**Omnidirectional driverless carrier (mecanum wheel AGV base)**

**Who and why**
- A systems integrator fits out small factories, where pallets and machines must move through aisles too tight for steered trucks.
- It adds its own conveyors and lifts on top. Its fitters service the carriers on site.

**Targets**
- Payload 1800 kg, centred on the deck
- Travels in any direction and turns on the spot within a 2.5 m circle
- At least 3 km/h; 4.5 kW of traction power at 24 V DC
- At most 2.2 x 1.4 m; loading height at most 470 mm; floor clearance at least 30 mm
- At most 900 kg with batteries
- All four wheels keep driving with one wheel 10 mm out of plane
- Crosses a 5 mm floor lip straight ahead, fully loaded
- One 8 h shift between charges at a mean draw of 500 W

**Must fit**
- Top modules: eight faces 120 x 80 mm, centred 487 mm each side of the middle and 327.5 and 628.5 mm toward each end; six M8 each, in two rows 42 mm apart at 40 mm pitch
- The site's battery trolley, from either side: two 20 mm square prongs, 656 mm apart, 58 mm above the floor
- The site's 24 V, 50 A chargers

**Safety and environment**
- ISO 3691-4; people detected all round
- Sensor housings bear a 750 N foot
- Dry indoor floors, IP30

**Service**
- One person exchanges batteries with the trolley
- One fitter changes a wheel drive in an hour with hand tools and a jack

**Business**
- 30 a year, built to order
- Mid-priced: cost matters, but downtime matters more
- The maker is a sheet metal and machine shop. Hard tooling can't be paid off at this volume, and its large welded frames hold only ±3 mm.

The designer's answer:

**What the brief asks of each wheel**

At the limits the carrier weighs 900 + 1800 = 2700 kg, so a wheel carries 2700 x 9.81 / 4 = 6.6 kN. The lip, not level travel, sizes the drives. The deck height sizes the wheels.

**1. A 310 mm wheel under a 420 mm deck**

The load stands on pads on two side rails, which pass over the wheels. A 400 mm wheel would roll more easily. But with its arch (21 mm over the wheel), the 40 mm rail and the 15 mm pad it makes 476 mm with no gap at all, over the 470 limit. With 310 mm wheels the pads lie at 420.

The rails are 80 x 40 x 4 tube. Each pad takes 17,660 / 8 = 2.2 kN within 62 mm of a cross wall, which bends the rail to about 10 MPa. The sheet cover lies 5 mm below the pads and carries none of the load.

**2. Eight rollers held at both ends**

Rollers held in their middle leave a gap in the tread, so these are held at their ends. Each touches the floor through about 46° of the wheel's turn, at a pitch of 45°, so the next one lands before the last one leaves.

- Each wheel is two ductile iron dishes back to back. Spindles lie in saddles that open outward, so the floor load presses them home.
- At peak drive a roller is pushed along its axis with 336 / 0.155 x √2 = 3.1 kN. Plain bushes would rub under that, so each end has a needle cup with a needle thrust bearing.
- With the load at mid-roller, 3.3 kN at 13.8 mm bends the drilled 15 mm journal to 150 MPa. Near a roller's end it is about 280 MPa, hence case-hardened 16MnCr5.

**3. Drives in line with the wheels**

A motor beside the axle would need a belt or bevel stage. In line, hub, gearhead, motor, brake and encoder reach 442 mm inward from the wheel's middle. That leaves 32 mm between opposite encoders, so in line it is.

- **Need:** a 5 mm lip asks 6.6 x 39 / 150 = 1.7 kN of each front wheel. With 3 % rolling resistance assumed, the total is 4.2 kN.
- **Motor and gearhead:** 3.6 N m x 50 x 0.94 = 169 N m, or 4.4 kN from four wheels, and twice that at peak. The gearhead is rated for 260 N m, 416 at peak.
- **Speed:** 3000 / 50 = 60 rpm, or 3.5 km/h.
- **Brake:** 6 N m x 50 = 300 N m at each wheel, held with power off.
- **Bearings:** two 32011 tapered rollers, back to back, because mecanum wheels push along their axle. The housing reaches into the dish to shorten the overhang. With contact at the tread's outer edge the outer bearing sees at most 6.6 x 150 / 45 = 22 kN, and the side thrust at peak drive can add 2.2 x 155 / 45 = 7.6 kN. Together that is 30 kN, about a quarter of a 32011's static rating of some 116 kN. Its life has to be worked out from the duty.

**4. One axle rocks**

A rigid frame lifts a wheel on an uneven floor, and the carrier then drifts. Four sprung arms would cure that, but they add four guided joints and let the deck sink under load. Instead the front drives sit in a cradle that rocks 1° each way on two 30 mm pins. The rear cradle is the same weldment, locked by steel chocks.

One wheel 10 mm out of plane needs atan(10 / 916) = 0.63°. Two rubber springs of 220 N/mm share the body's roll between the axles. At that angle they shift 2 x 220 x 3.6 x 328 / 916 = 570 N between the wheels, which leaves 1.3 kN on the lightest wheel of an empty carrier.

The drive acts at the floor, 200 mm below the pins, so at peak a pin carries 6.6 + 4.3 x 200 / 356 = 9.0 kN. That bends it to 9.0 kN x 10 mm / 2650 mm³ = 34 MPa, and its bronze bush sees 23 MPa.

**5. Batteries in two drawers, one above the other**

Two 630 mm trays end to end would need 1260 mm in a body 1100 wide. Stacked, the lower one leaves to the left and the upper one to the right. The space behind each holds power gear low on the right and control gear high on the left.

- Four 12 V, 158 Ah lead-acid blocks give 7.6 kWh. At 51 kg each they fit the mass limit and need no cell electronics.
- Each drawer rolls on eight track rollers. A catch stops it 240 mm out, with the batteries' middle still 33 mm inside the outermost roller.
- Each drawer has its own contactor, so the other keeps the carrier alive during an exchange.

**6. Scanners at two opposite corners**

One scanner in the middle of each end would leave the flanks blind. Two 270° scanners on a diagonal see all round, but they stand out where feet land. A nylon cap alone would hang its load on the thin end shell. So the cap lies on a steel arm, 140 x 8, bolted to a bulkhead. A 750 N foot at the tip gives 153 N m, or about 120 MPa across the arm's upper screw holes. Just below them, where its fork leaves 52 mm, it can reach 180 MPa; S235 yields at 235.

**7. Taking up ±3 mm of weld scatter**

Machining the whole frame would need a large mill for every carrier. Only the pivot bores are reamed and the pads' holes drilled and tapped after welding. Shims set the pivots' end float, the drawers' side play, the sockets and the cover's sides. The price is fitting time.

**8. Power and cables**

At 24 V the drives draw about 220 A, so insulated 24 x 8 copper bars join the switchgear. Two safety contactors in series cut the drives. Cables pass the bay walls and end walls in sealed entries, with slack at the rocking axle. Two fans draw air through mesh and a filter in the floor and blow it out, again through mesh, into the open axle bays.

**How it is made, at 30 a year**

- **Frame, cradles, battery trays:** laser-cut or sawn S235, folded or welded; no tools but a drilling template and a dummy fork. The cradles' 150 mm drive seats, with 0.05 mm play, have to be bored.
- **Dishes, 240 a year:** sand cast from two patterns, left and right; only seats, faces and holes are machined.
- **Rollers, 960 a year:** turned aluminium cores with polyurethane rubber cured on. Grooves key the tread against the thrust.
- **End shells:** 8 mm ABS, vacuum formed in pairs to keep the draw shallow. Folded sheet can't make the rounded recess.
- **Scanner guards:** sintered PA12, as their ribs and coves would need costly moulds.
- **Cover:** one 4 mm aluminium sheet, folded twice.
- **Bought:** motors, gearheads, bearings, scanners, drives, batteries, latches, track rollers.

**Order of assembly**

1. Weld, ream, drill and coat the frame; build the cradles.
2. Lift in the cradles, shim them and push in the pivot pins.
3. Screw in the drives through the wheel wells, then fit the wheels, one left-handed and one right-handed on each axle.
4. Fit power gear, tracks and the loaded shelf; lay the cables.
5. Fit end shells, scanners, guards and control plates.
6. Lower the cover, glue the rubber frames round the pads, then roll in the batteries.

For service, six M12 screws free a wheel and six M10 and two cable plugs free its drive, whose 200 mm flange passes a 206 mm slot.

**Check against the brief**

- **Payload 1800 kg:** to be tested. Rails and pivot pins, at 10 and 34 MPa, are far below the 235 at which even S235 yields. The spindles' fatigue at 280 MPa has still to be worked out, and the whole carrier needs a proof load.
- **Size:** met, 1973 x 1255 mm over the scanner guards, within 2200 x 1400.
- **Any direction, turning circle:** met, with left- and right-handed wheels on opposite diagonals; 2.25 of 2.5 m.
- **Loading height:** met, 420 of 470 mm. The opened screen guard stands about 30 mm higher, so an overhanging load can block it. This stays open: the guard must open lower, or the integrator be asked to keep that space free.
- **Floor clearance:** to be tested. It is 34 mm under the lowest screw heads as drawn, but the frame's ±3 mm and the squeeze of loaded treads can bring it to 30 or less. If the squeeze passes 1 mm, the floor needs flatter screw heads.
- **Mass:** rated at 750 kg; to be weighed.
- **Speed, power, voltage:** met, 3.5 km/h where 3 is asked, 4 x 1125 W = 4.5 kW, 24 V.
- **5 mm lip:** to be tested. The drives' peak force is twice the need, but free rollers may slip on the edge.
- **10 mm out of plane:** met, 0.63° of 1°.
- **8 h shift:** 4 of 7.6 kWh; to be tested in service.
- **Module faces, trolley:** drawn to the given places; to be tested. The frame's ±3 mm can shift the pads, which nothing adjusts, and can use up the 3 mm that the sockets leave round each prong. So the pads' M8 holes are drilled and tapped after welding, through one template for all eight, and the sockets are welded up on a dummy fork together with the bay walls they lie against; both cost shop time. Where the pads differ in height, the module needs shims under it; the maker measures the pads and packs these shims with the carrier.
- **Charger:** to be tested. The inlet takes 50 A, but the site's plugs must fit it and close its pilot contacts.
- **750 N foot:** to be tested on nylon cap, arm and bulkhead together.
- **IP30:** missed as drawn. The line cameras look down through 50 mm holes in the floor, so acrylic panes close these. The gaps round the pads are 2.5 mm, right at the limit, so rubber frames cover them. But the frame's ±3 mm can push a pad into the cover, whose openings must be cut to the pads as welded; the model doesn't allow for that yet. Mesh with 2 mm openings lies over the floor intakes and behind the fans, and sealed entries fill the cable holes to the noses. Under each battery tray a rubber strip narrows a 6 mm slot to 2 mm. Still open to a 2.5 mm rod are 6 mm between the end walls and the cover, 4 mm on each side of the steel arm where it passes the end shell, up to 47 mm between the end shell and the bulkhead's top beside that arm, 7 mm on each side of the bolts in the upper drawer's keeper, and 2.5 mm at both ends of the battery fronts. Seals that clear the shells' side screws and let the arms, bolts and drawers slide have to be worked out; the model has none there. Mesh costs air, so the cooling has to be tested with it, and so has the clearing of battery gas during a charge. The panes have to be tested for glare from the cameras' ring lamps.
- **ISO 3691-4, people detected all round:** to be tested and assessed.
- **Battery exchange, one-hour drive change:** to be tested.
- **Cost:** not costed; suppliers' prices and shop hours have to be added up before release.

The main weakness is the rocking axle: a load set far off centre can lift a wheel. Position switches on the top module must bar travel with such a load, through the accessory socket's stop contacts. How far off centre is safe, also in a hard stop, has to be worked out and tested before release.

design.py (build123d, millimetres) builds the pieces and their assembly, and ends with product, the parts list, where each made piece names the folder of its shop programs. Its other words: bodies: what moves as one, the first standing still; joins: how the copies of a body hold; joints: a tree, each at 0 in the pose drawn; stops: copies that meet at the end of a range; couples: gears, screws, belts and cables; rolls: how it runs on the floor; cables: drawn only; order: each copy with the way it comes from, and how far; show: about six seconds of the product at work; along: threaded on before the wire is fixed; bends: pressed aside as the other moves; carries: the load of its use; yearly: how many are made in a year; spec: the ratings, loads, sizes and flows of such a product; drives: what moves each axis; tools: tool points with their payload; unit: two parts of one bought reducer or screw. Part 1 of 5:

FILE: design.py
"""Mecanum wheel carrier for 1800 kg. End A faces -y, the vehicle's left side +x."""

import functools
import math

from build123d import *


# ---- Body
HALF_W, HALF_L, CORNER_R = 550, 900, 180
SKIRT_Z, DECK_Z, PAD_Z = 38, 415, 420
SLOPE_Y, SLOPE, EDGE_R, SKIN = 702, 42, 10, 4
SHELL_T = 5.6  # the end shell's mean wall, from 8 sheet; 4 is left at its thinnest place
COVER_Y, SEAM = 695, 1  # the joint between cover and end shell
ARCH_R, SILL_Z = 163, 121
RECESS_BACK, RECESS_SLOPE, RECESS_LEAN, RECESS_R = (0, -718, 339), 35, 7, 8
LIP, LIP_SLOPE = (0, -873, 230.5), 15
RECESS_CORNER, RECESS_SIDE = (286, -704, 413), (-0.65, -0.55, 0.53)
PAD, PAD_X, PAD_YS, PAD_HOLES = (80, 120, 15), 487, (-628.5, -327.5, 327.5, 628.5), (42, 40)
PAD_GAP = 2.5  # round each pad in the cover, for the scatter of the welded frame
PAD_SEAL = (100, 132, 2)  # the rubber frame over this gap; it ends short of the cover's edge and below the pad's top
DECK_SCREW_X, DECK_SCREW_YS = 175, (-573, 0, 573)
HATCH_X, HATCH_Y = (240, 411, 461), (263, 234)
HATCH_SCREWS = [(x, s * y) for x, y in ((254, 210), (447, 161)) for s in (-1, 1)]
SPEAKER_D, SPEAKER_HOLE, SPEAKER_PCD = 105, 80, 93
SPEAKER_Y, SPEAKER_ZS = 227, (307, 130)

# ---- Scanner pods, at the front right and rear left corners
POD, POD_R, POD_Z, POD_EDGE, POD_COVE = (-505.5, -864.5), 122, 233, 18, 20
POD_COVE_ARC = (10, 30, 200)  # the cove runs out at both ends, under an arc: its middle, rise and radius
POD_BLENDS, POD_TIP = (130, 55), 1  # the blends end in a land
SLOT_Z, SLOT_END = (91, 134), (-355, -745)
POD_NOTCH, POD_NOTCH_Z, POD_WINDOW, POD_WINDOW_Z = 44, 190, (68, 24), 59
SCANNER, SCANNER_R, SCANNER_BACK = (-552, -902), 50, 57
POD_BOSSES, POD_OPENING = [(-25, -88), (-25, 88)], (19, 78)  # the scanner lifts out through the opening
POD_RIB, POD_RIB_XS, POD_RIB_Y = (4, 10), (-62, 0), 46  # under the upper guard's top, with a screw where they cross
ARM_T, ARM_W, ARM_BEND, ARM_TIP, ARM_FOOT, ARM_FORK = 8, 140, 10, 40, 98, (88, 152)  # the steel arm that carries the upper guard
ARM_TOP, ARM_WINDOW = POD_Z - SKIN - POD_RIB[1], (148, 222)  # its way through the shell: width and top
ARM_SCREWS = [(s * y, z) for y, z in ((11, 176), (57, 112)) for s in (-1, 1)]  # reached through the notch and the scan slot
SCANNER_SCREWS, BRACKET_SCREWS = [(-28, 30), (28, 30)], [(5, -64), (5, 64), (-77, 52)]
BRACKET_T, BRACKET_Z, BRACKET_BACK, BRACKET_ARM, BRACKET_UPRIGHT = 4, 3, -90, (16, 53, 75), (80, 60)
LEVELLER = (10, 1, 15)  # hollow levelling screw: thread, pitch and length
BULKHEAD_X, BULKHEAD_W, BULKHEAD_TOP, STAY_W = -145, 264, 214, 236
SCANNER_CABLE_Z, SCANNER_CABLE_HOLE = 27, 18

# ---- Control plates: x across, v up the slope
PLATE_AT, PLATE_T, PLATE_V, PLATE_W, PLATE_R = 90, 3, 84, (256, 223), 15
PLATE_SCREWS = [(s * x, v) for x, v in ((231, -66), (203, 65)) for s in (-1, 1)]
PLATE_WINDOWS = [((0, -1.5), (380, 159)), ((0, -28), (456, 56))]
WINDOW_R = 8
BUTTON_HOLE, BUTTON_THREAD = 22.3, 22  # IEC 60947-5-1 mounting hole
SWITCH_TURN, SWITCH_PEG = 90, (15, 4)  # from on to off
SWITCH_AT, BEACON_AT, STOP_AT = (-155, 24), (165, 24), (0, -66)
BUTTONS_AT = [(-155, -38), (-77, -66), (77, -66)]
ETHERNET_AT, USB_AT = (150, -55), (210, -40)
SCREEN_V, SCREEN, SCREEN_BODY = 12, (214, 116, 6), (188, 100, 36)
SCREEN_SCREWS = [(x, SCREEN_V + v) for x in (-101, 101) for v in (-35, 35)]
GUARD, GUARD_H, HINGE_X, HINGE_V, GUARD_OPEN = (222, 114, 3), 10, 90, 73, 153
HINGE_SCREW_X, LEAF_V = 12, (-12, 6)
GUARD_RESTS = [(-102, -111), (102, -111)]
INLET_AT, INLET_SCREWS = (80, 5), [(0, -48), (0, 48)]
ACCESSORY_AT, ACCESSORY_SCREWS, ANTENNA_AT = (-100, 10), [(-52, 0), (52, 0)], (-200, -42)
LAMP, LAMP_X, LAMP_V, LAMP_SCREW_V = (44, 200, 14), 410, -122, 80
BLOCK, FLOOR_BLOCK_XS, SIDE_BLOCK_Z = (40, 20, 20), (-280, 0, 280), 345
BLOCK_SLOT, BLOCK_HOLE = 8.5, 7  # in floor and end wall: the blocks lie where the formed wall puts them

# ---- Wheels: z runs outward from the wheel's middle
WHEEL_R, WHEEL_W, AXLE_Y, WHEEL_X = 155, 171, 505.5, 458
WHEEL_TURNS = (32, 3)
ROLLERS, ROLLER_ANGLE, ROLLER_R, ROLLER_END_R, ROLLER_HALF = 8, 45, 34, 23.2, 77
ROLLER_PITCH_R = WHEEL_R - ROLLER_R
CORE_R, CORE_END_R, CORE_BORE = 22, 14, 20  # leaves 12 of tread in the middle and 9.2 at the ends
CORE_GROOVE, CORE_GROOVES = 4, [(s * z, floor) for s in (-1, 1) for z, floor in ((18, 20), (42, 18))]  # they key the tread against the drive's thrust
ROLLER_BEARING, THRUST_RING = (15, 21, 20), 28  # HK 1516 needle cup with a 15 x 28 needle thrust bearing
NEEDLE_CUP = 16
ROLLER_SEAT = ROLLER_HALF - NEEDLE_CUP
SPINDLE_D, SPINDLE_HALF, SPINDLE_TAP, SPINDLE_CONE = 19, 85, 21, (56, 60)  # the screws clamp the lugs on its end faces
THRUST_FLOAT, THRUST_D = 0.15, 40  # left to each thrust bearing with the screws tight
THRUST_FACE = ROLLER_SEAT + ROLLER_BEARING[2] + THRUST_FLOAT
LUG_IN, LUG_OUT, TOOTH = 79.5, 94, 31
LUG = [(-40, -TOOTH), (2, -TOOTH), (14, -9), (12, 2), (3, 19), (-40, 19)]
WEB, HUB_R, PILOT_D, HUB_PCD, HUB_BOLTS = 10, 75, 60, 95, 6
DISH_OUTSIDE, DISH_INSIDE = [(84, 0), (96, 46), (131, WHEEL_W / 2)], [(116, WHEEL_W / 2), (86, 50), (HUB_R, WEB)]
DOWEL = (6, 10)

# ---- Drive cartridge, on the wheel's z
FIT = 0.05  # play of a pilot or a plain bearing
GRIP, SHAFT_GRIP, CORE_GRIP, BUSH_GRIP = 0.02, 0.01, 0.03, 0.06  # interference of hub bearings and dowels, small shafts, roller bearings and bushes
AXLE_FLANGE, SEAL_D, AXLE_END, AXLE_BORE, AXLE_STEP = (120, -26), 70, -132, 32, -60
HUB_CAP = (42, 7)
KEY, KEY_LENGTH = (10, 19.3), 50  # DIN 6885 keyway for a 32 shaft
HUB_BEARING, BEARING_ZS = (55, 90, 23), (-40, -108)  # 32011, back to back
HOUSING_D, HOUSING_NOSE, HOUSING_SHOULDER = 110, -28, 82
HOUSING_FLANGE, HOUSING_PCD, SPIGOT = (200, -108, -120), 176, (150, -140)
GEAR_PILOT, GEAR_PCD, GEAR_FLANGE, GEAR_END = (110, 5), 130, 12, -265  # size 115 gearhead face
MOTOR_PILOT, MOTOR_SHAFT, MOTOR_D, MOTOR_FLANGE = (95, 3), (19, 40), 108, 12  # 110 frame servo face
MOTOR_L, BRAKE_L, ENCODER_L, RATIO = 120, 35, 22, 50
SET_SCREW, SET_SCREW_Z = (6, 12), GEAR_END + 15

# ---- Frame and axle cradles
FRAME_X, FLOOR_T, WALL_T, FRAME_TOP = 544, 5, 8, 405
FLOOR_Z = SKIRT_Z + FLOOR_T
BAY_Y, END_Y = 305, 690  # inner faces of the cross walls
RAIL, DECK_BAR = (80, 40, 4), (30, 12)
END_WALL_X = FRAME_X - 2  # clear of the shell's rim, its thickest place
SOCKET_TUBE, SOCKET_Y = (30, 2), 328  # a bore of 26 for a tapered 20 square prong: 3 a side for coat, seam and the sockets' pitch as welded
MOUTH, MOUTH_FOOT = SOCKET_TUBE[0] - 2 * SOCKET_TUBE[1], (345, 76)  # the skin stands 2.5 into the arch beside it
LINER_R, LINER_T, WELL_X, WELL_SLOT, WELL_TOP = 167, 3, 367, 103, 338
LINER_RISE = 6  # of the liners over the axle, for its rocking
LUG_BLOCK, SIDE_SCREW_ZS = (14, 20, 20), (150, 93)
COVER_SHIM = HALF_W - SKIN - FRAME_X  # picked to fill the gap at each lug as welded
PIVOT_Z, PIVOT_D, PIVOT_FLANGE, PIVOT_PCD, ROCK = 200, 30, (76, 8), 54, 1
BUSH_D, BUSH_FLANGE, CHEEK_GAP = 38, (45, 3.5), 7
PIVOT_SHIM = (42, 3.4)  # DIN 988 rings, picked to leave the cradle 0.2 of end float as welded
CRADLE_Z, CHEEK_T, CHEEK_TOP, CRADLE_END_T, CRADLE_TOP, PAN_T = 48, 10, 245, 20, 262, 3
CRADLE_X = WHEEL_X + HOUSING_FLANGE[2]
CRADLE_Y = (BAY_Y + WALL_T + CHEEK_GAP, END_Y - CHEEK_GAP)
STOP_X, STOP_Z, STOP_BAR, CHOCK_D = CRADLE_X - CRADLE_END_T / 2, 302, (40, 30), 40
BUFFER, BUFFER_BITE = (50, 45), 0.3  # free size; it is squeezed 5 between stop bar and cradle
BUFFER_PLATE, BUFFER_RUBBER, BUFFER_TAP = 3, 49, 12  # a bonded steel plate with an M8 thread at each end, and the rubber's diameter between them
STOP_SCREW, STOP_SCREW_Y = (12, 80), 55  # set to meet the cradle at the end of its rocking
POWER_HOLE, CONTROL_HOLE, GROMMET_D = (-185, 148), (260, 335), 64
# The cables through the bay walls and end walls, each in a sealed hole of its own: diameter and place
DRIVE_WAYS = {side: {"motor": (15, x, -11), "encoder": (6, x, 3)} for side, x in (("far", 9), ("near", -9))}
SWITCH_WAY, CHARGING_WAYS = (7, 0, 17), [(8, -6, 17), (8, 6, 17)]
TRUNK_WAYS, ANTENNA_WAY = {"safety": (10, -8, -8), "lamps": (8, -8, 8), "network": (6, 8, -8), "supply": (7, 8, 8)}, (5, 0, 0)
ENTRY_GRIP = 2  # their rubber entries are so much larger than the holes
WALL_SEAL, SEAL_BITE, SEAL_FOOT = (25, 8), 3, 125  # foam between the bay walls and the cover
NOSE_HOLES = [(250, 290), (-POWER_HOLE[0], POWER_HOLE[1])]
SHELF_Z, SHELF_T, SHELF_X, SHELF_Y = 205, 3, (-160, 520), (294, 302)  # 6 over the lower cassette's strap
LEDGE, LEDGE_X, SHELF_SCREW_XS = (12, 6), 50, (100, 400)
KEEPER, KEEPER_Z, KEEPER_SLOT = (30, 18), -2, (9, 22)  # an 8 bolt has 0.5 each way along the cassette's travel, and 7 across it
SENSOR, SENSOR_GAP = (12, 1, 50), 0.3  # thread, pitch and length; it sees the bolt 0.3 to 1.3 away, and is sure of it to 2.2
SENSOR_Z = KEEPER_Z - KEEPER[1] / 2
FAN, FAN_AT, FAN_HOLE, FAN_SCREWS = (80, 25), (155, 335), 76, 71.5
MESH_T = 1  # woven wire with 2 mm openings, drawn as a plain sheet
INTAKE_X, INTAKE, INTAKE_YS, FILTER = -527, (22, 130), (-210, -70, 70, 210), (30, 580, 8)
EDGE_STRIP, EDGE_STRIP_Y = 130, 145
TIE_HOLES = [(x, y) for x in (-130, 60) for y in (-215, -165, -108, -82, 82, 105, 162)]
CAMERA_Y, CAMERA_FEET, CAMERA_H, CAMERA_PANE = -790, 52, 50, (60, 3)
JUNCTION_AT, JUNCTION = (190, -790), (150, 70, 45)

# ---- Battery cassettes: x runs outward from the front, z up from its lower edge
CASSETTE_ZS, FASCIA, FASCIA_NOTCH = (65, 224), (605, 143, 20), (120, 6)
FASCIA_SCREWS = [(-270, 23), (270, 23), (-270, 111), (270, 111), (0, 28)]
LATCH_Y, LATCH_SLOT, LATCH_X, LATCH_TRAVEL, LATCH_PIN = 195.5, (63, 122), -13.5, 20, (4, 32)
LATCH_SCREWS = [(y, z) for y in (-12, 12) for z in (18, 56)]
KEEPER_BOLT_X = HALF_W + LATCH_X - FRAME_X + KEEPER[0] / 2
HANDLE, HANDLE_Z, HANDLE_POCKET = (204, 85), 90, (168, 66)
HANDLE_SCREWS = [(y, z) for y in (-93, 93) for z in (-25, 25)]
TRACK, RUNNER, RUNNER_Z, TRACK_PLAY = (610, 66, 10), (660, 6, 40), 56, 3
TRACK_SHIM, TRACK_SHIM_END, TRACK_SHIM_LOBE = 3, 5, 24  # picked from 0 to 6, to leave each runner 1 of side play as welded and coated
PLUG_WELDS, PLUG_WELD_D = range(70, 620, 90), 12  # they hold a runner and leave its edges clear
TRACK_X = FRAME_X - HALF_W - TRACK[0] / 2
TRACK_FLARE, RUNNER_NOSE = (20, 5, 3.5), (30, 5)  # lead-ins: their length, then how far they open up and down, and sideways
TRACK_SCREW_XS, TRACK_WEB = (-261, 0, 261), 5  # from the track's middle
TRACK_ROLLER, TRACK_ROLLER_XS, TRACK_ROLLER_HUB = (28, 8), (-273, -91, 91, 273), 2  # the runners ride on these, clear of both flanks
TRACK_ROLLER_Z = RUNNER_Z - (RUNNER[2] + TRACK_ROLLER[0]) / 2
RUNNER_END, RUNNER_STOP, RUNNER_STOP_BACK = -1 - RUNNER[0], (16, 20, 25), 17
RUNNER_STOP_SCREW = (8, 30)  # set, 4 each way, so that the latch bolts drop into the middle of their slots
CATCH_STROKE, CATCH_LIFT = 240, 5  # the catch stops a cassette while its weight is still over the rollers
CATCH_BLOCK, CATCH_BLOCK_AT = (25, 6, 12), (-50, 90)
CATCH_PIVOT, CATCH_GUIDE, CATCH_PIN, CATCH_SPIGOT, CATCH_COLLAR = (-400, 115), 60, 10, 8, (16, 2)
CATCH_T, CATCH_EDGES, CATCH_TOOTH, CATCH_RAMP, CATCH_TIP = 6, (-16, 10), 8, 15, 220  # from the pivot
CATCH_CLIP = (8, 16, 1)  # DIN 6799: groove, outside and thickness
TRAY_T, TRAY_Y, TRAY_BACK, TRAY_Z, TRAY_SIDE, TRAY_FRONT = 3, 290, -650, 4, 130, 141
BATTERY, BATTERY_X, TERMINALS = (561, 283, 125), -31, (108, 32)  # 12 V 158 Ah front-terminal block
TERMINAL, BOOT_T, BOOT_GRIP, BOOT_ROOM, BOOT_SLEEVE = (24, 8, 24), 2, 0.4, 27, (15, 19)  # a terminal's block and stud, and its boot
BATTERY_PAD = (140, 60, 8)
FUSE_Y, FUSE, FUSE_SCREW = 145, (66, 36, 30), 42
STRAP, STRAP_FOOT, STRAP_SCREW_Y = (100, 2), 23, 30
SLOT_STRIP, SLOT_STRIP_X = (8, 566, 4), -32  # reaches as low as the front, and leaves 2 over the latch keeper
PLUG_Z, PLUG_BODY, PLUG_SCREW_Y, PLUG_FACE, BRACKET_X, PLUG_GAP = 97, (80, 40), 50, -665, -705, 1.5
SOCKET_SHIM = (10, 4)  # picked from 1 to 7 once the stops are set, so that the plug stops short of bottoming
SOCKET_X = BRACKET_X + SOCKET_SHIM[1]
POLE, POLE_Y, SLEEVE, PILOT, PILOT_V = (12, 25), 20, (19, 24, 28), (3, 10), 10  # the pilot pins mate last and part first

# ---- Electrical gear: place, then length, width and height
POWER_TRAY, CONTROL_TRAY = ((-347, 0), (326, 580, 6)), ((370, 0), (290, 580, 6))
POWER_TRAY_SCREWS = [(x, y) for x in (-405, -215) for y in (-280, 280)] + [(-420, y) for y in (-140, 0, 140)]
POWER_COVER_X, POWER_COVER_T, POWER_COVER_H, POWER_COVER_NOTCH = (-510, -166), 4, 150, (-212, 140)
COVER_POSTS = [(x, y) for x in (-435, -262) for y in (-282, 282)]
DRIVE_X, DRIVE_YS, DRIVE = -430, (-205, -75, 75, 205), (130, 110, 40)
SWITCHGEAR_X, STUD_Y, STUD_H, EAR_X = -238, 25, 20, 33
STUD_BARRIER = (28, 8)  # the wall between the studs of a contactor
SWITCHGEAR_YS = (125, 35, -55, -145, -235)  # the contactors of both cassettes, the main fuse and both safety contactors
FUSE_BOX = ((SWITCHGEAR_X, 222), (80, 88, 45))
BAR_H, BAR, PLUS_X, MINUS_X, BAR_Y, POST_Y, BAR_BYPASS = 60, (24, 8), -298, -332, 272, 260, 28
SMALL_LUG, MEDIUM_LUG, LARGE_LUG = (1.5, 14, 7.5, 14), (2, 14.5, 9, 16), (4, 18, 15, 22)  # palm, and the barrel's offset, diameter and height
WASHER_T, SOCKET_PITCH, SOCKET_H = 1.6, 19, 8
CONVERTER, SAFETY = ((370, -225), (180, 95, 45)), ((370, -115), (160, 100, 90))
COMPUTER, NETWORK, AMPLIFIER = ((370, 10), (200, 130, 60)), ((300, 235), (100, 70, 35)), ((440, 235), (80, 60, 28))
TOW_SWITCH, TOW_KEY_X = ((430, 135), (70, 60, 70)), -17  # under the hatch
BOARD_AT, BOARD, BOARD_HOLES, BOARD_H = (305, 135), (130, 90, 1.6), (120, 80), 10
BOARD_PLUGS = {"supply": (-54, -20), "bus": (-54, 20), "front": (54, -20), "rear": (54, 20)}
# Each lead has a keyed socket of its own on its unit
DRIVE_LEADS = ["brake 1", "motor", "minus", "plus", "brake 2", "bus 1", "logic 1", "encoder", "logic 2", "bus 2"]
FUSE_BOX_LEADS = ["upper pilot", "safety", "converter", "charger", "lower pilot", "lower coil", "upper coil", "switch", "feed", "minus", "drives"]
CONVERTER_LEADS = ["front", "safety", "computer", "rear", "amplifier", "board", "network", "fan 2", "fan 1", "minus", "plus"]
SAFETY_LEADS = ["supply", "front", "rear", "computer", "drives", "coil 1", "coil 2", "fuse box", "upper latch", "brakes", "lower latch", "tow key"]
COMPUTER_LEADS = ["safety", "supply", "antenna", "board", "network", "audio"]
NETWORK_LEADS, AMPLIFIER_LEADS, TOW_LEADS = ["computer", "rear", "supply", "front"], ["audio", "left", "right", "supply"], ["safety"]
JUNCTION_LEADS = ["lamps", "supply", "lamp 2", "safety", "network", "fuse box", "beacon", "service", "button 3", "screen", "stop", "button 2",
                  "switch or pilot", "button 1", "accessory", "camera", "lamp 1", "scanner"]

# ---- Fasteners
CLEAR = {3: 3.4, 4: 4.5, 5: 5.5, 6: 6.6, 8: 9, 10: 11, 12: 13.5}
PITCH = {3: 0.5, 4: 0.7, 5: 0.8, 6: 1, 8: 1.25, 10: 1.5, 12: 1.75}
CAP_HEAD = {3: 5.5, 4: 7, 5: 8.5, 6: 10, 8: 13, 10: 16, 12: 18}
HEX_HEAD = {8: (13, 5.3), 12: (18, 7.5)}
SUNK_HEAD = 2.24  # ISO 10642, in diameters
CLINCH_HOLE = 6.4
UP, DOWN = (Align.CENTER, Align.CENTER, Align.MIN), (Align.CENTER, Align.CENTER, Align.MAX)


def tan(angle):
    return math.tan(math.radians(angle))


def at(x, y, z, way=(0, 0, 1), across=None):
    """A place whose z points along way."""
    return Plane((x, y, z), x_dir=across, z_dir=way).location


def ring(count, diameter, start=0):
    return [tuple(Vector(diameter / 2, 0).rotate(Axis.Z, start + 360 * k / count))[:2] for k in range(count)]


def corners(length, width, centre=(0, 0)):
    return [(centre[0] + s * length / 2, centre[1] + t * width / 2) for s in (-1, 1) for t in (-1, 1)]


def ears(unit):
    """The two screw holes of a piece of electrical gear."""
    (x, y), (length, _, _) = unit
    return [(x - length / 2 - 6, y), (x + length / 2 + 6, y)]


def unit_sockets(size, leads):
    """The middle of each lead's socket, in rows from one end of a unit's top."""
    length, width, _ = size
    rows = math.ceil(len(leads) / ((width - 10) // SOCKET_PITCH))
    across = math.ceil(len(leads) / rows)
    return {lead: (length / 2 - 14 - k // across * SOCKET_PITCH, (k % across - (across - 1) / 2) * SOCKET_PITCH) for k, lead in enumerate(leads)}


# ---- Frames of reference
ENDS = [Location(), Rot(0, 0, 180)]
SLOPE_PLANE = Pos(0, -SLOPE_Y, DECK_Z) * Rot(SLOPE, 0, 0)
RECESS_FLOOR = Pos(RECESS_BACK) * Rot(RECESS_SLOPE, 0, 0) * Pos(0, -PLATE_AT, 0)
PLATE_FACE = RECESS_FLOOR * Pos(0, 0, PLATE_T)
CORNER = Pos(CORNER_R - HALF_W, CORNER_R - HALF_L, 0) * Rot(0, 0, 225)
SCANNER_FRAME = Pos(*SCANNER, FLOOR_Z) * Rot(0, 0, 225)
LAMP_FRAMES = [SLOPE_PLANE * Pos(s * LAMP_X, LAMP_V, 0) for s in (-1, 1)]
POD_FRAME = Pos(0, 0, -FLOOR_Z) * SCANNER_FRAME  # x out along the diagonal, z from the floor
POD_FACE = Plane(POD_FRAME * at(BULKHEAD_X, 0, 0, (1, 0, 0), (0, 1, 0)))
POD_SCREWS = [(x, s * POD_RIB_Y) for x in POD_RIB_XS for s in (-1, 1)]
SPEAKER_FRAMES = [end * at(HALF_W, SPEAKER_Y, z, (1, 0, 0), (0, 0, 1)) for end, z in zip(ENDS, SPEAKER_ZS)]
CASSETTES = [end * Pos(HALF_W, 0, z) for end, z in zip(ENDS, CASSETTE_ZS)]
PADS = [(s * PAD_X, y) for s in (-1, 1) for y in PAD_YS]
DECK_SCREWS = [(s * DECK_SCREW_X, y) for s in (-1, 1) for y in DECK_SCREW_YS]
MOUTHS = [(s * SOCKET_Y, FLOOR_Z + SOCKET_TUBE[0] / 2) for s in (-1, 1)]
SHELF_SCREWS = [(x, s * (BAY_Y - LEDGE[0] / 2)) for x in SHELF_SCREW_XS for s in (-1, 1)]
LUG_Y = LINER_R + LINER_T + LUG_BLOCK[0] / 2
SIDE_SCREWS = [(t * (AXLE_Y + way * LUG_Y), z) for t in (-1, 1) for way, z in zip((-1, 1), SIDE_SCREW_ZS)]
FLOOR_BLOCK_Y, SIDE_BLOCK_X = SHELL_T + BLOCK[1] / 2 - HALF_L, HALF_W - SHELL_T - BLOCK[1] / 2
DRIVE_CABLE_WAYS = [way for ways in DRIVE_WAYS.values() for way in ways.values()]
DRIVE_UNITS = [((DRIVE_X, y), DRIVE) for y in DRIVE_YS]
CONTROL_UNITS = [CONVERTER, SAFETY, COMPUTER, NETWORK, AMPLIFIER, TOW_SWITCH]
CONTROL_TRAY_SCREWS = corners(CONTROL_TRAY[1][0] - 24, CONTROL_TRAY[1][1] - 24, CONTROL_TRAY[0])
POSTS = [(x, s * POST_Y) for x in (PLUS_X, MINUS_X) for s in (-1, 1)]
PLUS_TAPS = [y + 20 for y in DRIVE_YS]
RETURNS = {"lower cassette": -160, "upper cassette": -30, "converter": 10, "charger": 95, "fuse box": 135}
MINUS_TAPS = [y - 20 for y in DRIVE_YS] + list(RETURNS.values())
STUDS = [y + s * STUD_Y for y in SWITCHGEAR_YS for s in (1, -1)]
LOWER_IN, LOWER_OUT, UPPER_OUT, UPPER_IN, FUSE_IN, FUSE_OUT = STUDS[:6]


def roller_frame(k, hand=1):
    """Roller k of a wheel: z along its spindle, x away from the axle."""
    return Rot(0, 0, 360 * k / ROLLERS) * Pos(ROLLER_PITCH_R, 0, 0) * Rot(-hand * ROLLER_ANGLE, 0, 0)


# ======== Skin


@functools.cache
def nose(inset, low=SKIRT_Z):
    """The sloped end of the body with its recess, so far inside the skin."""
    x, y, z = RECESS_CORNER
    nx, ny, nz = RECESS_SIDE
    walls = [
        Plane(RECESS_BACK, z_dir=(0, -tan(RECESS_SLOPE), 1)),
        Plane(RECESS_BACK, z_dir=(0, -1, tan(RECESS_LEAN))),
        Plane(LIP, z_dir=(0, -tan(LIP_SLOPE), 1)),
        *(Plane((s * x, y, z), z_dir=(s * nx, ny, nz)) for s in (-1, 1)),
    ]
    with BuildPart() as recess:
        with Locations(RECESS_BACK):
            Box(900, 660, 400)
        for wall in walls:
            split(bisect_by=wall.offset(-inset), keep=Keep.TOP)
        fillet(recess.edges(), RECESS_R + inset)
    with BuildPart() as body:
        with BuildSketch(Plane.XY.offset(low)):
            RectangleRounded(2 * (HALF_W - inset), 2 * (HALF_L - inset), CORNER_R - inset)
        extrude(amount=DECK_Z - inset - low)
        split(bisect_by=Plane(SLOPE_PLANE).offset(-inset), keep=Keep.BOTTOM)
        split(bisect_by=Plane.XZ.offset(AXLE_Y), keep=Keep.TOP)
        fillet([e for e in body.edges() if e.bounding_box().min.Z > PIVOT_Z and e.center().Y < -AXLE_Y - 1], EDGE_R - inset)
        plain = body.part
        add(recess.part, mode=Mode.SUBTRACT)
        fillet(new_edges(plain, recess.part, combined=body.part), RECESS_R - inset)
    return body.part


def plate_window():
    """The opening behind a control plate."""
    with BuildSketch() as window:
        for centre, size in PLATE_WINDOWS:
            with Locations(centre):
                RectangleRounded(*size, WINDOW_R)
    return window.sketch


def make_end_shell():
    outside, inside, window = nose(0), nose(SHELL_T, 0), plate_window()
    with BuildPart() as shell:
        add(outside)
        add(inside, mode=Mode.SUBTRACT)
        split(bisect_by=Plane.XZ.offset(COVER_Y + SEAM), keep=Keep.TOP)
        with Locations((*SLOT_END, SLOT_Z[1])):  # the scanner's corner is open up to the top of its slot
            Box(300, 300, 200, align=Align.MAX, mode=Mode.SUBTRACT)
        with BuildSketch(POD_FACE):  # the upper guard's arm passes here
            Rectangle(*ARM_WINDOW, align=(Align.CENTER, Align.MIN))
        extrude(amount=POD_R, mode=Mode.SUBTRACT)
        extrude(RECESS_FLOOR * window, amount=SHELL_T + 1, both=True, mode=Mode.SUBTRACT)
        with Locations([RECESS_FLOOR * Pos(p) for p in PLATE_SCREWS]):
            Hole(CLEAR[5] / 2, SHELL_T + 1)
        with Locations(LAMP_FRAMES):
            Hole(4, SHELL_T + 1)
            with Locations((0, -LAMP_SCREW_V), (0, LAMP_SCREW_V)):
                Hole(CLEAR[4] / 2, SHELL_T + 1)
    return shell.part


def make_shell_block():
    """Glued inside an end shell to take a screw"""
    with BuildPart() as block:
        Box(*BLOCK, align=DOWN)
        Hole(1.9)
    return block.part


def pod_plan(inset=0):
    """A pod seen from above: its round nose, and the blends into the front and the side."""
    centre, (front_r, side_r) = Vector(POD), POD_BLENDS
    front = Vector(centre.X + math.sqrt((POD_R + front_r) ** 2 - (HALF_L + front_r + centre.Y) ** 2), -HALF_L - front_r)
    side = Vector(-HALF_W - side_r, centre.Y + math.sqrt((POD_R + side_r) ** 2 - (HALF_W + side_r + centre.X) ** 2))
    a, tip, b = (centre + way.normalized() * (POD_R - inset) for way in (front - centre, Vector(-1, -1), side - centre))
    front_end = front + Vector(0, front_r + inset).rotate(Axis.Z, math.degrees(math.acos(1 - POD_TIP / front_r)))
    side_end = side + Vector(side_r + inset, 0).rotate(Axis.Z, -math.degrees(math.acos(1 - POD_TIP / side_r)))
    with BuildSketch() as plan:
        with BuildLine():
            RadiusArc(front_end, a, -front_r - inset)
            ThreePointArc(a, tip, b)
            RadiusArc(b, side_end, -side_r - inset)
            Polyline(side_end, (front_end.X, side_end.Y), front_end)
        make_face()
    return plan.sketch


def body_plan(inset=0):
    with BuildSketch() as plan:
        RectangleRounded(2 * (HALF_W - inset), 2 * (HALF_L - inset), CORNER_R - inset)
    return plan.sketch


def pod_block(inset, low):
    plan = Pos(0, 0, low) * pod_plan(inset)
    with BuildPart() as block:
        extrude(plan, amount=POD_Z - inset - low, dir=(0, 0, 1))
        fillet(block.edges().group_by(Axis.Z)[-1].filter_by(GeomType.CIRCLE), POD_EDGE - inset)
    return block.part


def make_upper_guard():
    """A cap whose ribs lie on a steel arm; the shell carries none of its load."""
    outside, inside, level = pod_block(0, SLOT_Z[1]), pod_block(SKIN, SLOT_Z[0]), pod_plan(POD_EDGE + 0.5)
    body, behind, under_ribs = body_plan(), body_plan(-3), pod_block(SKIN + POD_RIB[1], SLOT_Z[0])
    with BuildPart() as ribs:
        with BuildSketch(Plane(POD_FRAME)):
            with Locations([(x, 0) for x in POD_RIB_XS]):
                Rectangle(POD_RIB[0], 4 * POD_R)
            with Locations((0, -POD_RIB_Y), (0, POD_RIB_Y)):
                Rectangle(4 * POD_R, POD_RIB[0])
            with Locations(POD_SCREWS):
                Circle(7)
        extrude(amount=POD_Z)
        add(under_ribs, mode=Mode.SUBTRACT)
    with BuildPart() as room:
        add(inside)
        extrude(behind, amount=DECK_Z, mode=Mode.SUBTRACT)
        add(ribs.part, mode=Mode.SUBTRACT)
    with BuildPart() as cove:
        with BuildSketch(Plane(CORNER * Rot(0, 0, -40) * Rot(90, 0, 0))):
            with Locations((CORNER_R - 1, POD_Z - 1)):
                Rectangle(POD_COVE + 1, POD_COVE - 3, align=Align.MIN)
            with Locations((CORNER_R + POD_COVE, POD_Z + POD_COVE)):
                Circle(POD_COVE, mode=Mode.SUBTRACT)
        revolve(axis=Axis(CORNER.position, (0, 0, 1)), revolution_arc=80)
        extrude(level, amount=DECK_Z, dir=(0, 0, 1), mode=Mode.INTERSECT)
        split(bisect_by=Plane(SLOPE_PLANE), keep=Keep.BOTTOM)
        with BuildSketch(POD_FACE):
            with Locations((POD_COVE_ARC[0], POD_Z + POD_COVE_ARC[1])):
                Circle(POD_COVE_ARC[2], align=(Align.CENTER, Align.MAX))
        extrude(amount=POD_R, mode=Mode.INTERSECT)
    with BuildPart() as guard:
        add(outside)
        add(cove.part)
        add(room.part, mode=Mode.SUBTRACT)
        extrude(body, amount=DECK_Z, mode=Mode.SUBTRACT)
        with BuildSketch(POD_FACE):  # the arm comes in through its back
            Rectangle(ARM_W + 2, ARM_TOP, align=(Align.CENTER, Align.MIN))
        extrude(amount=POD_RIB_XS[0] - BULKHEAD_X, mode=Mode.SUBTRACT)
        with Locations([POD_FRAME * Pos(*p, ARM_TOP) for p in POD_SCREWS]):
            Cylinder(2.25, 12, align=UP, mode=Mode.SUBTRACT)
        with BuildSketch(Plane(SCANNER_FRAME * at(0, 0, SLOT_Z[1] - FLOOR_Z, (1, 0, 0), (0, 0, 1)))):
            SlotOverall(2 * (POD_NOTCH_Z - SLOT_Z[1]), POD_NOTCH)  # shows the scanner's lamps
        extrude(amount=POD_R, mode=Mode.SUBTRACT)
    return guard.part


def make_lower_guard():
    outside, inside, body = pod_plan(), pod_plan(SKIN), body_plan()
    high, lid = SLOT_Z[0] - SKIRT_Z, SLOT_Z[0] - SKIN
    with BuildPart() as guard:
        with BuildSketch(Plane.XY.offset(SKIRT_Z)):
            add(outside)
            add(body, mode=Mode.SUBTRACT)
        extrude(amount=high, dir=(0, 0, 1))
        extrude(inside, amount=lid, dir=(0, 0, 1), mode=Mode.SUBTRACT)
        with BuildSketch(Plane.XY.offset(lid)):  # the slot's floor runs on to the bulkhead
            with Locations((SLOT_END[0] - 0.5, SLOT_END[1] - 0.5)):
                Rectangle(300, 300, align=Align.MAX)
            add(outside, mode=Mode.INTERSECT)
            with Locations(POD_FRAME * Pos(BULKHEAD_X + 0.5, 0)):
                Rectangle(200, 400, align=(Align.MAX, Align.CENTER), mode=Mode.SUBTRACT)
        extrude(amount=SKIN, dir=(0, 0, 1))
        with BuildSketch(Plane(SCANNER_FRAME)):
            Circle(SCANNER_R + 6)
            with Locations((POD_OPENING[0], 0)):
                RectangleRounded(200, 2 * POD_OPENING[1], 6, align=(Align.MAX, Align.CENTER))
        extrude(amount=high, mode=Mode.SUBTRACT)
        with Locations([SCANNER_FRAME * Pos(p) for p in POD_BOSSES]):
            Cylinder(7, lid - FLOOR_Z + 1, align=UP)
            Hole(1.9, 18)
        with BuildSketch(Plane(SCANNER_FRAME * at(0, 0, POD_WINDOW_Z - FLOOR_Z, (1, 0, 0), (0, 1, 0)))):
            RectangleRounded(*POD_WINDOW, 4)  # shows the scanner's display
        extrude(amount=POD_R, mode=Mode.SUBTRACT)
    return guard.part


def hatch_plan(gap=0):
    (inner, step, outer), (long, short) = HATCH_X, HATCH_Y
    half = [(inner - gap, -long - gap), (step + gap, -long - gap), (step + gap, -short - gap), (outer + gap, -short - gap)]
    with BuildSketch() as plan:
        Polygon(*half, *((x, -y) for x, y in reversed(half)), align=None)
        fillet(plan.vertices(), 8)
    return plan.sketch


def make_cover():
    """Deck and both sides, folded from one sheet."""
    hatch = hatch_plan(1)
    with BuildPart() as cover:
        with BuildSketch(Plane.XZ):
            with Locations((0, DECK_Z / 2 - 100)):
                RectangleRounded(2 * HALF_W, DECK_Z + 200, EDGE_R)
                RectangleRounded(2 * (HALF_W - SKIN), DECK_Z + 200 - 2 * SKIN, EDGE_R - SKIN, mode=Mode.SUBTRACT)
        extrude(amount=COVER_Y, both=True)
        split(bisect_by=Plane.XY.offset(SKIRT_Z), keep=Keep.TOP)
        with BuildSketch(Plane.YZ):  # wheel arches
            with Locations((-AXLE_Y, 0), (AXLE_Y, 0)):
                SlotCenterToCenter(2 * WHEEL_R, 2 * ARCH_R, rotation=90)
            Rectangle(2 * MOUTH_FOOT[0], 2 * MOUTH_FOOT[1], mode=Mode.SUBTRACT)
        extrude(amount=HALF_W, both=True, mode=Mode.SUBTRACT)
        with BuildSketch(Plane.YZ):  # on the left it stops above the sill
            Rectangle(2 * AXLE_Y, 2 * SILL_Z)
            Rectangle(2 * BAY_Y, 2 * (CASSETTE_ZS[0] + FASCIA[1] + 1.5))
        extrude(amount=HALF_W, mode=Mode.SUBTRACT)
        with BuildSketch(Plane.YZ):
            with Locations((0, CASSETTE_ZS[1] + FASCIA[1] / 2)):
                RectangleRounded(2 * BAY_Y, FASCIA[1] + 3, 2)
            with Locations(MOUTHS):
                RectangleRounded(MOUTH, MOUTH, 2)  # the trolley docks on this side too
        extrude(amount=-HALF_W, mode=Mode.SUBTRACT)
        with BuildSketch(Plane.XY.offset(DECK_Z)):
            add(hatch)
            with Locations(PADS):
                RectangleRounded(PAD[0] + 2 * PAD_GAP, PAD[1] + 2 * PAD_GAP, 4)
        extrude(amount=-SKIN, mode=Mode.SUBTRACT)
        with Locations(SPEAKER_FRAMES):
            Hole(SPEAKER_HOLE / 2, SKIN)
            with Locations(ring(3, SPEAKER_PCD)):
                Hole(2, SKIN)
        with Locations([Pos(*p, DECK_Z) for p in DECK_SCREWS] + [at(s * HALF_W, y, z, (s, 0, 0)) for s in (-1, 1) for y, z in SIDE_SCREWS]):
            CounterSinkHole(CLEAR[5] / 2, 5 * SUNK_HEAD / 2, SKIN, 90)
    return cover.part


def make_hatch():
    plan = hatch_plan()
    with BuildPart() as hatch:
        extrude(plan, amount=SKIN, dir=(0, 0, 1))
        with Locations([(*p, SKIN) for p in HATCH_SCREWS]):
            CounterSinkHole(CLEAR[5] / 2, 5 * SUNK_HEAD / 2, SKIN, 90)
    return hatch.part


def make_pad_seal():
    """Glued to the cover round a load pad, wherever welding has put it"""
    with BuildSketch() as outline:
        RectangleRounded(*PAD_SEAL[:2], 5)
        RectangleRounded(PAD[0] + 1, PAD[1] + 1, 3.5, mode=Mode.SUBTRACT)
    return plate(outline.sketch, PAD_SEAL[2])


def control_plate(round_holes, windows, screws):
    with BuildPart() as plate:
        with BuildSketch() as outline:
            Polygon((-PLATE_W[0], -PLATE_V), (PLATE_W[0], -PLATE_V), (PLATE_W[1], PLATE_V), (-PLATE_W[1], PLATE_V), align=None)
            fillet(outline.vertices(), PLATE_R)
            with Locations(round_holes):
                Circle(BUTTON_HOLE / 2, mode=Mode.SUBTRACT)
            for centre, size in windows:
                with Locations(centre):
                    RectangleRounded(*size, 2, mode=Mode.SUBTRACT)
        extrude(amount=PLATE_T)
        for diameter, places in [(CLEAR[5], PLATE_SCREWS), *screws]:
            with Locations(places):
                Hole(diameter / 2)
    return plate.part


def make_front_plate():
    hinges = [(s * HINGE_X + t * HINGE_SCREW_X, HINGE_V + LEAF_V[1]) for s in (-1, 1) for t in (-1, 1)]
    screen = ((0, SCREEN_V), (SCREEN_BODY[0] + 1, SCREEN_BODY[1] + 1))
    blank = control_plate([SWITCH_AT, BEACON_AT, STOP_AT, ETHERNET_AT, USB_AT, *BUTTONS_AT], [screen], [(CLEAR[3], SCREEN_SCREWS)])
    with BuildPart() as plate:
        add(blank)
        with Locations([at(x, v, 0, (0, 0, -1)) for x, v in hinges]):  # sunk from behind, where the plate lies on the shell
            CounterSinkHole(CLEAR[3] / 2, 3 * SUNK_HEAD / 2, PLATE_T, 90)
    return plate.part


def make_rear_plate():
    screws = [Vector(centre) + Vector(p) for centre, holes in ((INLET_AT, INLET_SCREWS), (ACCESSORY_AT, ACCESSORY_SCREWS)) for p in holes]
    return control_plate([BEACON_AT, STOP_AT], [(INLET_AT, (31, 71)), (ACCESSORY_AT, (81, 31))], [(CLEAR[4], screws), (CLEAR[6], [ANTENNA_AT])])


def make_screen_guard():
    """Its origin lies under the hinge line."""
    with BuildPart() as guard:
        with BuildSketch():
            with Locations((0, -5 - GUARD[1] / 2)):
                RectangleRounded(*GUARD[:2], 5)
        extrude(amount=GUARD[2])
        with Locations(GUARD_RESTS + [(s * HINGE_X + t * HINGE_SCREW_X, LEAF_V[0]) for s in (-1, 1) for t in (-1, 1)]):
            Hole(CLEAR[3] / 2)
    return guard.part


# ======== Wheels


def dish(stock=0):
    """Half a right-hand wheel: a cast trumpet whose rim is cut into teeth, with a lug on each. Stock lies on both faces of its web."""
    with BuildPart() as hollow:
        with BuildSketch(Plane.XZ) as section:
            with BuildLine():
                ThreePointArc(*DISH_INSIDE)
                Polyline(DISH_INSIDE[2], (0, WEB), (0, WHEEL_W), (DISH_INSIDE[0][0], WHEEL_W), DISH_INSIDE[0])
            make_face()
            fillet(section.vertices().sort_by_distance(DISH_INSIDE[2])[0], 5)
        revolve(axis=Axis.Z)
    with BuildPart() as gap:
        with Locations(roller_frame(0) * Pos(0, 0, LUG_OUT)):
            Box(130, 130, 70, align=UP)
        with Locations(roller_frame(1) * Pos(0, -TOOTH, LUG_IN / 2)):
            Box(130, 90, 130, align=(Align.CENTER, Align.MAX, Align.CENTER), mode=Mode.INTERSECT)
    with BuildPart() as casting:
        with BuildSketch(Plane.XZ):
            with BuildLine():
                ThreePointArc(*DISH_OUTSIDE)
                Polyline(DISH_OUTSIDE[2], (0, WHEEL_W / 2), (0, 0), DISH_OUTSIDE[0])
            make_face()
        revolve(axis=Axis.Z)
        with PolarLocations(0, ROLLERS):
            add(gap.part, mode=Mode.SUBTRACT)
        for k in range(ROLLERS):
            with BuildSketch(Plane(roller_frame(k)).offset(LUG_IN)) as lug:
                Polygon(*LUG, align=None)
                fillet(lug.vertices().filter_by(lambda v: v.X > 0), 8)
            extrude(amount=LUG_OUT - LUG_IN)
        add(hollow.part, mode=Mode.SUBTRACT)
        split(bisect_by=Plane.XY.offset(WHEEL_W / 2 - 0.5), keep=Keep.BOTTOM)
        if stock:
            with Locations((0, 0, -stock)):
                Cone(DISH_OUTSIDE[0][0] - 0.2, DISH_OUTSIDE[0][0], stock, align=UP)
            with Locations((0, 0, WEB)):
                Cone(HUB_R - 7, HUB_R - 12, stock, align=UP)
    return casting.part


# Floor, width and centre of the bearing's thrust face, and of the saddle, on whose bottom the journal lies
JOURNAL_D, SADDLE_W = ROLLER_BEARING[0] - SHAFT_GRIP, ROLLER_BEARING[0] + 0.1
LUG_POCKETS = [(THRUST_FACE, THRUST_D, 0), (SPINDLE_HALF, SADDLE_W, (SADDLE_W - JOURNAL_D) / 2)]


@functools.cache
def make_right_hand_dish():
    casting = dish()
    with BuildPart() as part:
        add(casting)
        Hole(PILOT_D / 2)
        with Locations((0, 0, WEB)):
            with Locations(ring(HUB_BOLTS, HUB_PCD, 30)):
                Hole(CLEAR[12] / 2, WEB)
        with Locations(ring(2, HUB_PCD)):
            Hole((DOWEL[0] - GRIP) / 2, DOWEL[1] / 2 + 1)  # cut with an undersize dowel reamer
            with Locations((0, 0, DOWEL[1] / 2 + 1)):
                Cone(DOWEL[0] / 2 - 0.1, 0, 1.7, align=UP, mode=Mode.SUBTRACT)
        for k in range(ROLLERS):
            for floor, width, centre in LUG_POCKETS:
                with BuildSketch(Plane(roller_frame(k)).offset(floor)):
                    with Locations((centre + 15, 0)):
                        SlotCenterToCenter(30, width)
                extrude(amount=ROLLER_HALF - floor, mode=Mode.SUBTRACT)
        with Locations([roller_frame(k) * Pos(0, 0, LUG_OUT) for k in range(ROLLERS)]):
            CounterSinkHole(CLEAR[8] / 2, 8 * SUNK_HEAD / 2, LUG_OUT - LUG_IN, 90)
    return part.part


def make_left_hand_dish():
    right = make_right_hand_dish()
    with BuildPart() as part:
        add(right)
        mirror(about=Plane.XZ, mode=Mode.REPLACE)
    return part.part


def turned(*profile):
    """A solid of revolution from (radius, z) corners."""
    with BuildPart() as part:
        with BuildSketch(Plane.XZ):
            with BuildLine():
                Polyline(*profile, close=True)
            make_face()
        revolve(axis=Axis.Z)
    return part.part


def barrel(middle, end):
    with BuildPart() as part:
        with BuildSketch(Plane.XZ):
            with BuildLine():
                ThreePointArc((end, -ROLLER_HALF), (middle, 0), (end, ROLLER_HALF))
                Polyline((end, ROLLER_HALF), (0, ROLLER_HALF), (0, -ROLLER_HALF), (end, -ROLLER_HALF))
            make_face()
        revolve(axis=Axis.Z)
    return part.part


def grooved_barrel():
    """The outside of a roller's core"""
    plain = barrel(CORE_R, CORE_END_R)
    with BuildPart() as part:
        add(plain)
        with BuildSketch(Plane.XZ):
            with Locations([(floor, z) for z, floor in CORE_GROOVES]):
                Rectangle(CORE_R, CORE_GROOVE, align=(Align.MIN, Align.CENTER))
        revolve(axis=Axis.Z, mode=Mode.SUBTRACT)
    return part.part


def make_roller_core():
    """A thrust bearing lies on each of its end faces"""
    blank = grooved_barrel()
    with BuildPart() as core:
        add(blank)
        Hole(CORE_BORE / 2)
        with Locations([at(0, 0, s * ROLLER_HALF, (0, 0, s)) for s in (-1, 1)]):
            CounterSinkHole((ROLLER_BEARING[1] - CORE_GRIP) / 2, ROLLER_BEARING[1] / 2 + 0.5, NEEDLE_CUP + 0.5, 90)
    return core.part


def make_tread():
    outside, core = barrel(ROLLER_R, ROLLER_END_R), grooved_barrel()
    with BuildPart() as tread:
        add(outside)
        add(core, mode=Mode.SUBTRACT)
    return tread.part


def make_spindle():
    """The spacer between its two lugs, ground to length; the needles run on its hardened and ground journals, h5."""
    journal = JOURNAL_D / 2
    half = [(SPINDLE_D / 2, SPINDLE_CONE[0]), (journal, SPINDLE_CONE[1]), (journal, SPINDLE_HALF - 0.5), (journal - 0.5, SPINDLE_HALF), (0, SPINDLE_HALF)]
    blank = turned(*half, *((r, -z) for r, z in reversed(half)))
    with BuildPart() as spindle:
        add(blank)
        with Locations([at(0, 0, s * SPINDLE_HALF, (0, 0, s)) for s in (-1, 1)]):
            Hole(4, SPINDLE_TAP)
    return spindle.part


# ======== Drive cartridges


def make_axle():
    seat, (flange_d, flange_z), outer = (HUB_BEARING[0] + GRIP) / 2, AXLE_FLANGE, BEARING_ZS[0]
    pilot, thread, relief, cap = (PILOT_D - FIT) / 2, HUB_BEARING[0] / 2, BEARING_ZS[1] + 1, WEB - HUB_CAP[1]
    blank = turned(
        (AXLE_BORE / 2, AXLE_STEP), (AXLE_BORE / 2 + 0.5, AXLE_STEP + 1), (AXLE_BORE / 2 + 0.5, cap), (HUB_CAP[0] / 2, cap), (HUB_CAP[0] / 2, WEB - 0.5),
        (HUB_CAP[0] / 2 + 0.5, WEB), (pilot - 1, WEB), (pilot, WEB - 1), (pilot, -WEB), (flange_d / 2 - 1, -WEB), (flange_d / 2, -WEB - 1),
        (flange_d / 2, flange_z), (SEAL_D / 2, flange_z), (SEAL_D / 2, outer + 1), (SEAL_D / 2 - 1, outer), (seat, outer),
        (seat, relief + 4), (thread - 1.5, relief + 4), (thread - 1.5, relief), (thread, relief),  # relief of the M55 x 2 thread
        (thread, AXLE_END + 1.5), (thread - 1.5, AXLE_END), (AXLE_BORE / 2 + 0.5, AXLE_END), (AXLE_BORE / 2, AXLE_END + 0.5),
    )
    with BuildPart() as axle:
        add(blank)
        with Locations((0, 0, AXLE_END)):
            Box(KEY[1], KEY[0], WEB - AXLE_END, align=(Align.MIN, Align.CENTER, Align.MIN), mode=Mode.SUBTRACT)
        with Locations([(*p, -WEB) for p in ring(HUB_BOLTS, HUB_PCD, 30)]):
            Hole(6, -WEB - flange_z)
    return axle.part

def make_hub_housing():
    bore, (flange_d, front, back), (spigot_d, end) = (HUB_BEARING[1] - GRIP) / 2, HOUSING_FLANGE, SPIGOT
    spigot, pilot = (spigot_d - FIT) / 2, GEAR_PILOT[0] / 2
    outer, inner = BEARING_ZS[0] - HUB_BEARING[2], BEARING_ZS[1] + HUB_BEARING[2]
    blank = turned(
        (bore + 1, HOUSING_NOSE), (HOUSING_D / 2 - 1, HOUSING_NOSE), (HOUSING_D / 2, HOUSING_NOSE - 1), (HOUSING_D / 2, front + 8), (HOUSING_D / 2 + 8, front),
        (flange_d / 2 - 1, front), (flange_d / 2, front - 1), (flange_d / 2, back), (spigot, back), (spigot, end + 1), (spigot - 1, end),
        (pilot + 0.5, end), (pilot, end + 0.5), (pilot, end + GEAR_PILOT[1]), (bore + 1, end + GEAR_PILOT[1]), (bore, end + GEAR_PILOT[1] + 1),
        (bore, inner), (HOUSING_SHOULDER / 2, inner), (HOUSING_SHOULDER / 2, outer), (bore, outer), (bore, HOUSING_NOSE - 1),
    )
    with BuildPart() as housing:
        add(blank)
        with Locations([(*p, front) for p in ring(6, HOUSING_PCD)]):
            Hole(CLEAR[10] / 2, front - back)
        with Locations([(*p, end) for p in ring(4, GEAR_PCD)]):
            Hole(4, 18)
    return housing.part


def make_hub_bearing_cone():
    """Inner ring with its rollers; its wide face lies on z = 0."""
    bore, _, width = HUB_BEARING
    return turned((bore / 2, 0), (35, 0), (35, 4), (42.3, 5.5), (38.9, width - 1), (33, width - 1), (33, width), (bore / 2, width))


def make_hub_bearing_cup():
    _, outside, width = HUB_BEARING
    return turned((42.5, 5.5), (outside / 2, 5.5), (outside / 2, width), (38.9, width))


def make_roller_bearing_inner():
    """The thrust washer, with the skirt that shields the needles; it bears on the dish's lug."""
    bore, width, skirt = ROLLER_BEARING[0] / 2 + 0.02, ROLLER_BEARING[2], THRUST_RING / 2 + 0.2
    return turned((bore, width - 1.2), (skirt, width - 1.2), (skirt, NEEDLE_CUP + 1), (skirt + 0.8, NEEDLE_CUP + 1), (skirt + 0.8, width), (bore, width))


def make_roller_bearing_outer():
    """The cup and the thrust race, each with its needles."""
    bore, outside, race = ROLLER_BEARING[0] / 2 + 0.02, ROLLER_BEARING[1] / 2, ROLLER_BEARING[2] - 1.25
    return turned((bore, 0), (outside - 0.5, 0), (outside, 0.5), (outside, NEEDLE_CUP), (THRUST_RING / 2, NEEDLE_CUP), (THRUST_RING / 2, race), (bore, race))


def make_shaft_seal():
    outside = HUB_BEARING[1] / 2
    return turned((SEAL_D / 2, 2), (SEAL_D / 2 + 3, 2), (SEAL_D / 2 + 3, 7), (outside - 2, 7), (outside - 2, 0), (outside, 0), (outside, 10), (SEAL_D / 2 + 2, 10), (SEAL_D / 2, 5))


def make_hub_cap():
    """Shuts the axle's bore and keyway, which lead past the shaft seal."""
    outside, deep = (HUB_CAP[0] + 0.35) / 2, HUB_CAP[1]  # its rubber jacket is oversize
    return turned((0, 0), (outside, 0), (outside, 1 - deep), (outside - 0.5, -deep), (outside - 1.5, -deep), (outside - 1.5, -1.5), (0, -1.5))


def make_lock_nut():
    blank = turned((HUB_BEARING[0] / 2, 0), (33.5, 0), (37.5, 3), (37.5, 11), (HUB_BEARING[0] / 2, 11))
    with BuildPart() as nut:
        add(blank)
        with PolarLocations(37.5, 4):
            Box(6, 7, 11, align=UP, mode=Mode.SUBTRACT)
    return nut.part


def square_flange(side, z, thickness, turn):
    with BuildPart() as flange:
        with BuildSketch(Plane.XY.offset(z)):
            Rectangle(side, side, rotation=turn)
            Circle(SPIGOT[0] / 2 - 2, mode=Mode.INTERSECT)
        extrude(amount=thickness)
    return flange.part


def make_gearhead_case():
    face = SPIGOT[1]
    front, back = square_flange(115, face - GEAR_FLANGE, GEAR_FLANGE, 45), square_flange(110, GEAR_END, 22, 0)
    with BuildPart() as case:
        add([front, back])
        with Locations((0, 0, GEAR_END)):
            Cylinder(55, face - GEAR_END, align=UP)
            Hole(MOTOR_PILOT[0] / 2, MOTOR_PILOT[1] + 1)
            Hole(22, 63)
            with Locations(ring(4, GEAR_PCD, 45)):
                Hole(4, 22)
        with Locations((0, 0, face)):
            Cylinder((GEAR_PILOT[0] - FIT) / 2, GEAR_PILOT[1] - 1, align=UP)
            Hole(20.05, 62)
            with Locations(ring(4, GEAR_PCD)):
                Hole(CLEAR[8] / 2, GEAR_FLANGE)
        with Locations(at(0, 0, SET_SCREW_Z, (-1, 0, 0))):  # the key reaches the set screw through here
            Cylinder(4, 60, align=UP, mode=Mode.SUBTRACT)
    return case.part


def make_gearhead_output():
    face, shaft = SPIGOT[1], (AXLE_BORE + SHAFT_GRIP) / 2  # k6
    blank = turned((0, face - 42), (10.1, face - 42), (10.1, face - 62), (20, face - 62), (20, face + 6), (shaft, face + 6), (shaft, face + 63), (shaft - 1, face + 64), (0, face + 64))
    with BuildPart() as output:
        add(blank)
        with BuildSketch(Plane.YZ):  # its key
            with Locations((0, face + 36)):
                SlotOverall(KEY_LENGTH, KEY[0] - 0.02, rotation=90)
        extrude(amount=KEY[1] - 0.3)
    return output.part


def make_gearhead_input():
    with BuildPart() as hub:
        with Locations((0, 0, GEAR_END + 8)):
            Cylinder(21.95, 54, align=UP)
            Cylinder(10, 74, align=UP)
            Hole(MOTOR_SHAFT[0] / 2, MOTOR_SHAFT[1] - 6)
            Box(12.3, 6, MOTOR_SHAFT[1] - 6, align=(Align.MIN, Align.CENTER, Align.MIN), mode=Mode.SUBTRACT)
        with Locations(at(0, 0, SET_SCREW_Z, (-1, 0, 0))):
            Cylinder(SET_SCREW[0] / 2, 30, align=UP, mode=Mode.SUBTRACT)
    return hub.part


def make_motor_stator():
    flange = square_flange(110, -MOTOR_FLANGE, MOTOR_FLANGE, 0)
    with BuildPart() as stator:
        add(flange)
        Cylinder(MOTOR_D / 2, MOTOR_L, align=DOWN)
        Cylinder((MOTOR_PILOT[0] - FIT) / 2, MOTOR_PILOT[1], align=UP)
        with Locations((MOTOR_D / 2 - 4, 0, -70)):  # plug for power and brake
            Box(22, 34, 34, align=(Align.MIN, Align.CENTER, Align.CENTER))
        Hole(10.05)
        with Locations((0, 0, -MOTOR_L / 2)):
            Hole(30, MOTOR_L / 2 - 15)
        with Locations(ring(4, GEAR_PCD, 45)):
            Hole(CLEAR[8] / 2, MOTOR_FLANGE)
    return stator.part


def make_motor_rotor():
    shaft, long = MOTOR_SHAFT[0] / 2, MOTOR_SHAFT[1]
    tail = -MOTOR_L - BRAKE_L - ENCODER_L + 5
    blank = turned(
        (0, long), (shaft - 0.5, long), (shaft, long - 0.5), (shaft, 4), (10, 4), (10, -15.1), (29.5, -15.1), (29.5, 15.1 - MOTOR_L),
        (10, 15.1 - MOTOR_L), (10, -MOTOR_L - BRAKE_L + 2), (5, -MOTOR_L - BRAKE_L + 2), (5, tail), (0, tail),
    )
    with BuildPart() as rotor:
        add(blank)
        with BuildSketch(Plane.YZ):  # its key
            with Locations((0, 24)):
                SlotOverall(26, 5.98, rotation=90)
        extrude(amount=12)
    return rotor.part


def make_motor_brake():
    return turned((10.5, -MOTOR_L), (50, -MOTOR_L), (50, 3 - MOTOR_L - BRAKE_L), (47, -MOTOR_L - BRAKE_L), (10.5, -MOTOR_L - BRAKE_L))


def make_motor_encoder():
    with BuildPart() as encoder:
        with Locations((0, 0, -MOTOR_L - BRAKE_L)):
            Cylinder(30, ENCODER_L, align=DOWN)
            Box(44, 18, 18, align=(Align.MIN, Align.CENTER, Align.MAX))
            Hole(5.2, ENCODER_L - 4)
    return encoder.part


# ======== Axle cradles


def plate(outline, thickness, holes=()):
    """A flat piece from a sketch; holes are (diameter, places)."""
    with BuildPart() as part:
        extrude(outline, amount=thickness, dir=(0, 0, 1))
        for diameter, places in holes:
            with Locations(places):
                Hole(diameter / 2)
    return part.part


def make_cradle_cheek():
    with BuildSketch() as outline:
        with Locations((0, CRADLE_Z)):
            Rectangle(2 * CRADLE_X, CHEEK_TOP - CRADLE_Z, align=(Align.CENTER, Align.MIN))
        with Locations(POWER_HOLE, (-POWER_HOLE[0], POWER_HOLE[1])):
            RectangleRounded(170, 100, 30, mode=Mode.SUBTRACT)
    return plate(outline.sketch, CHEEK_T, [(BUSH_D, [(0, PIVOT_Z)])])


def make_cradle_end():
    """Its origin lies on the axle, and x points to the middle of the vehicle."""
    inner, outer = AXLE_Y - CRADLE_Y[0] - CHEEK_T, AXLE_Y - CRADLE_Y[1] + CHEEK_T
    low, side, top = CRADLE_Z - WHEEL_R, CHEEK_TOP - WHEEL_R, CRADLE_TOP - WHEEL_R
    with BuildSketch() as outline:
        Polygon((outer, low), (inner, low), (inner, side), (80, top), (-80, top), (outer, side), align=None)
    blank = plate(outline.sketch, CRADLE_END_T, [(SPIGOT[0], [(0, 0)]), (10, ring(6, HOUSING_PCD))])
    with BuildPart() as end:
        add(blank)
        with Locations(at(0, top, CRADLE_END_T / 2, (0, 1, 0))):
            Hole(4, 18)
    return end.part


def make_cradle_pan():
    with BuildSketch() as outline:
        RectangleRounded(2 * CRADLE_X - 10, CRADLE_Y[1] - CRADLE_Y[0] - 10, 5)
    return plate(outline.sketch, PAN_T)
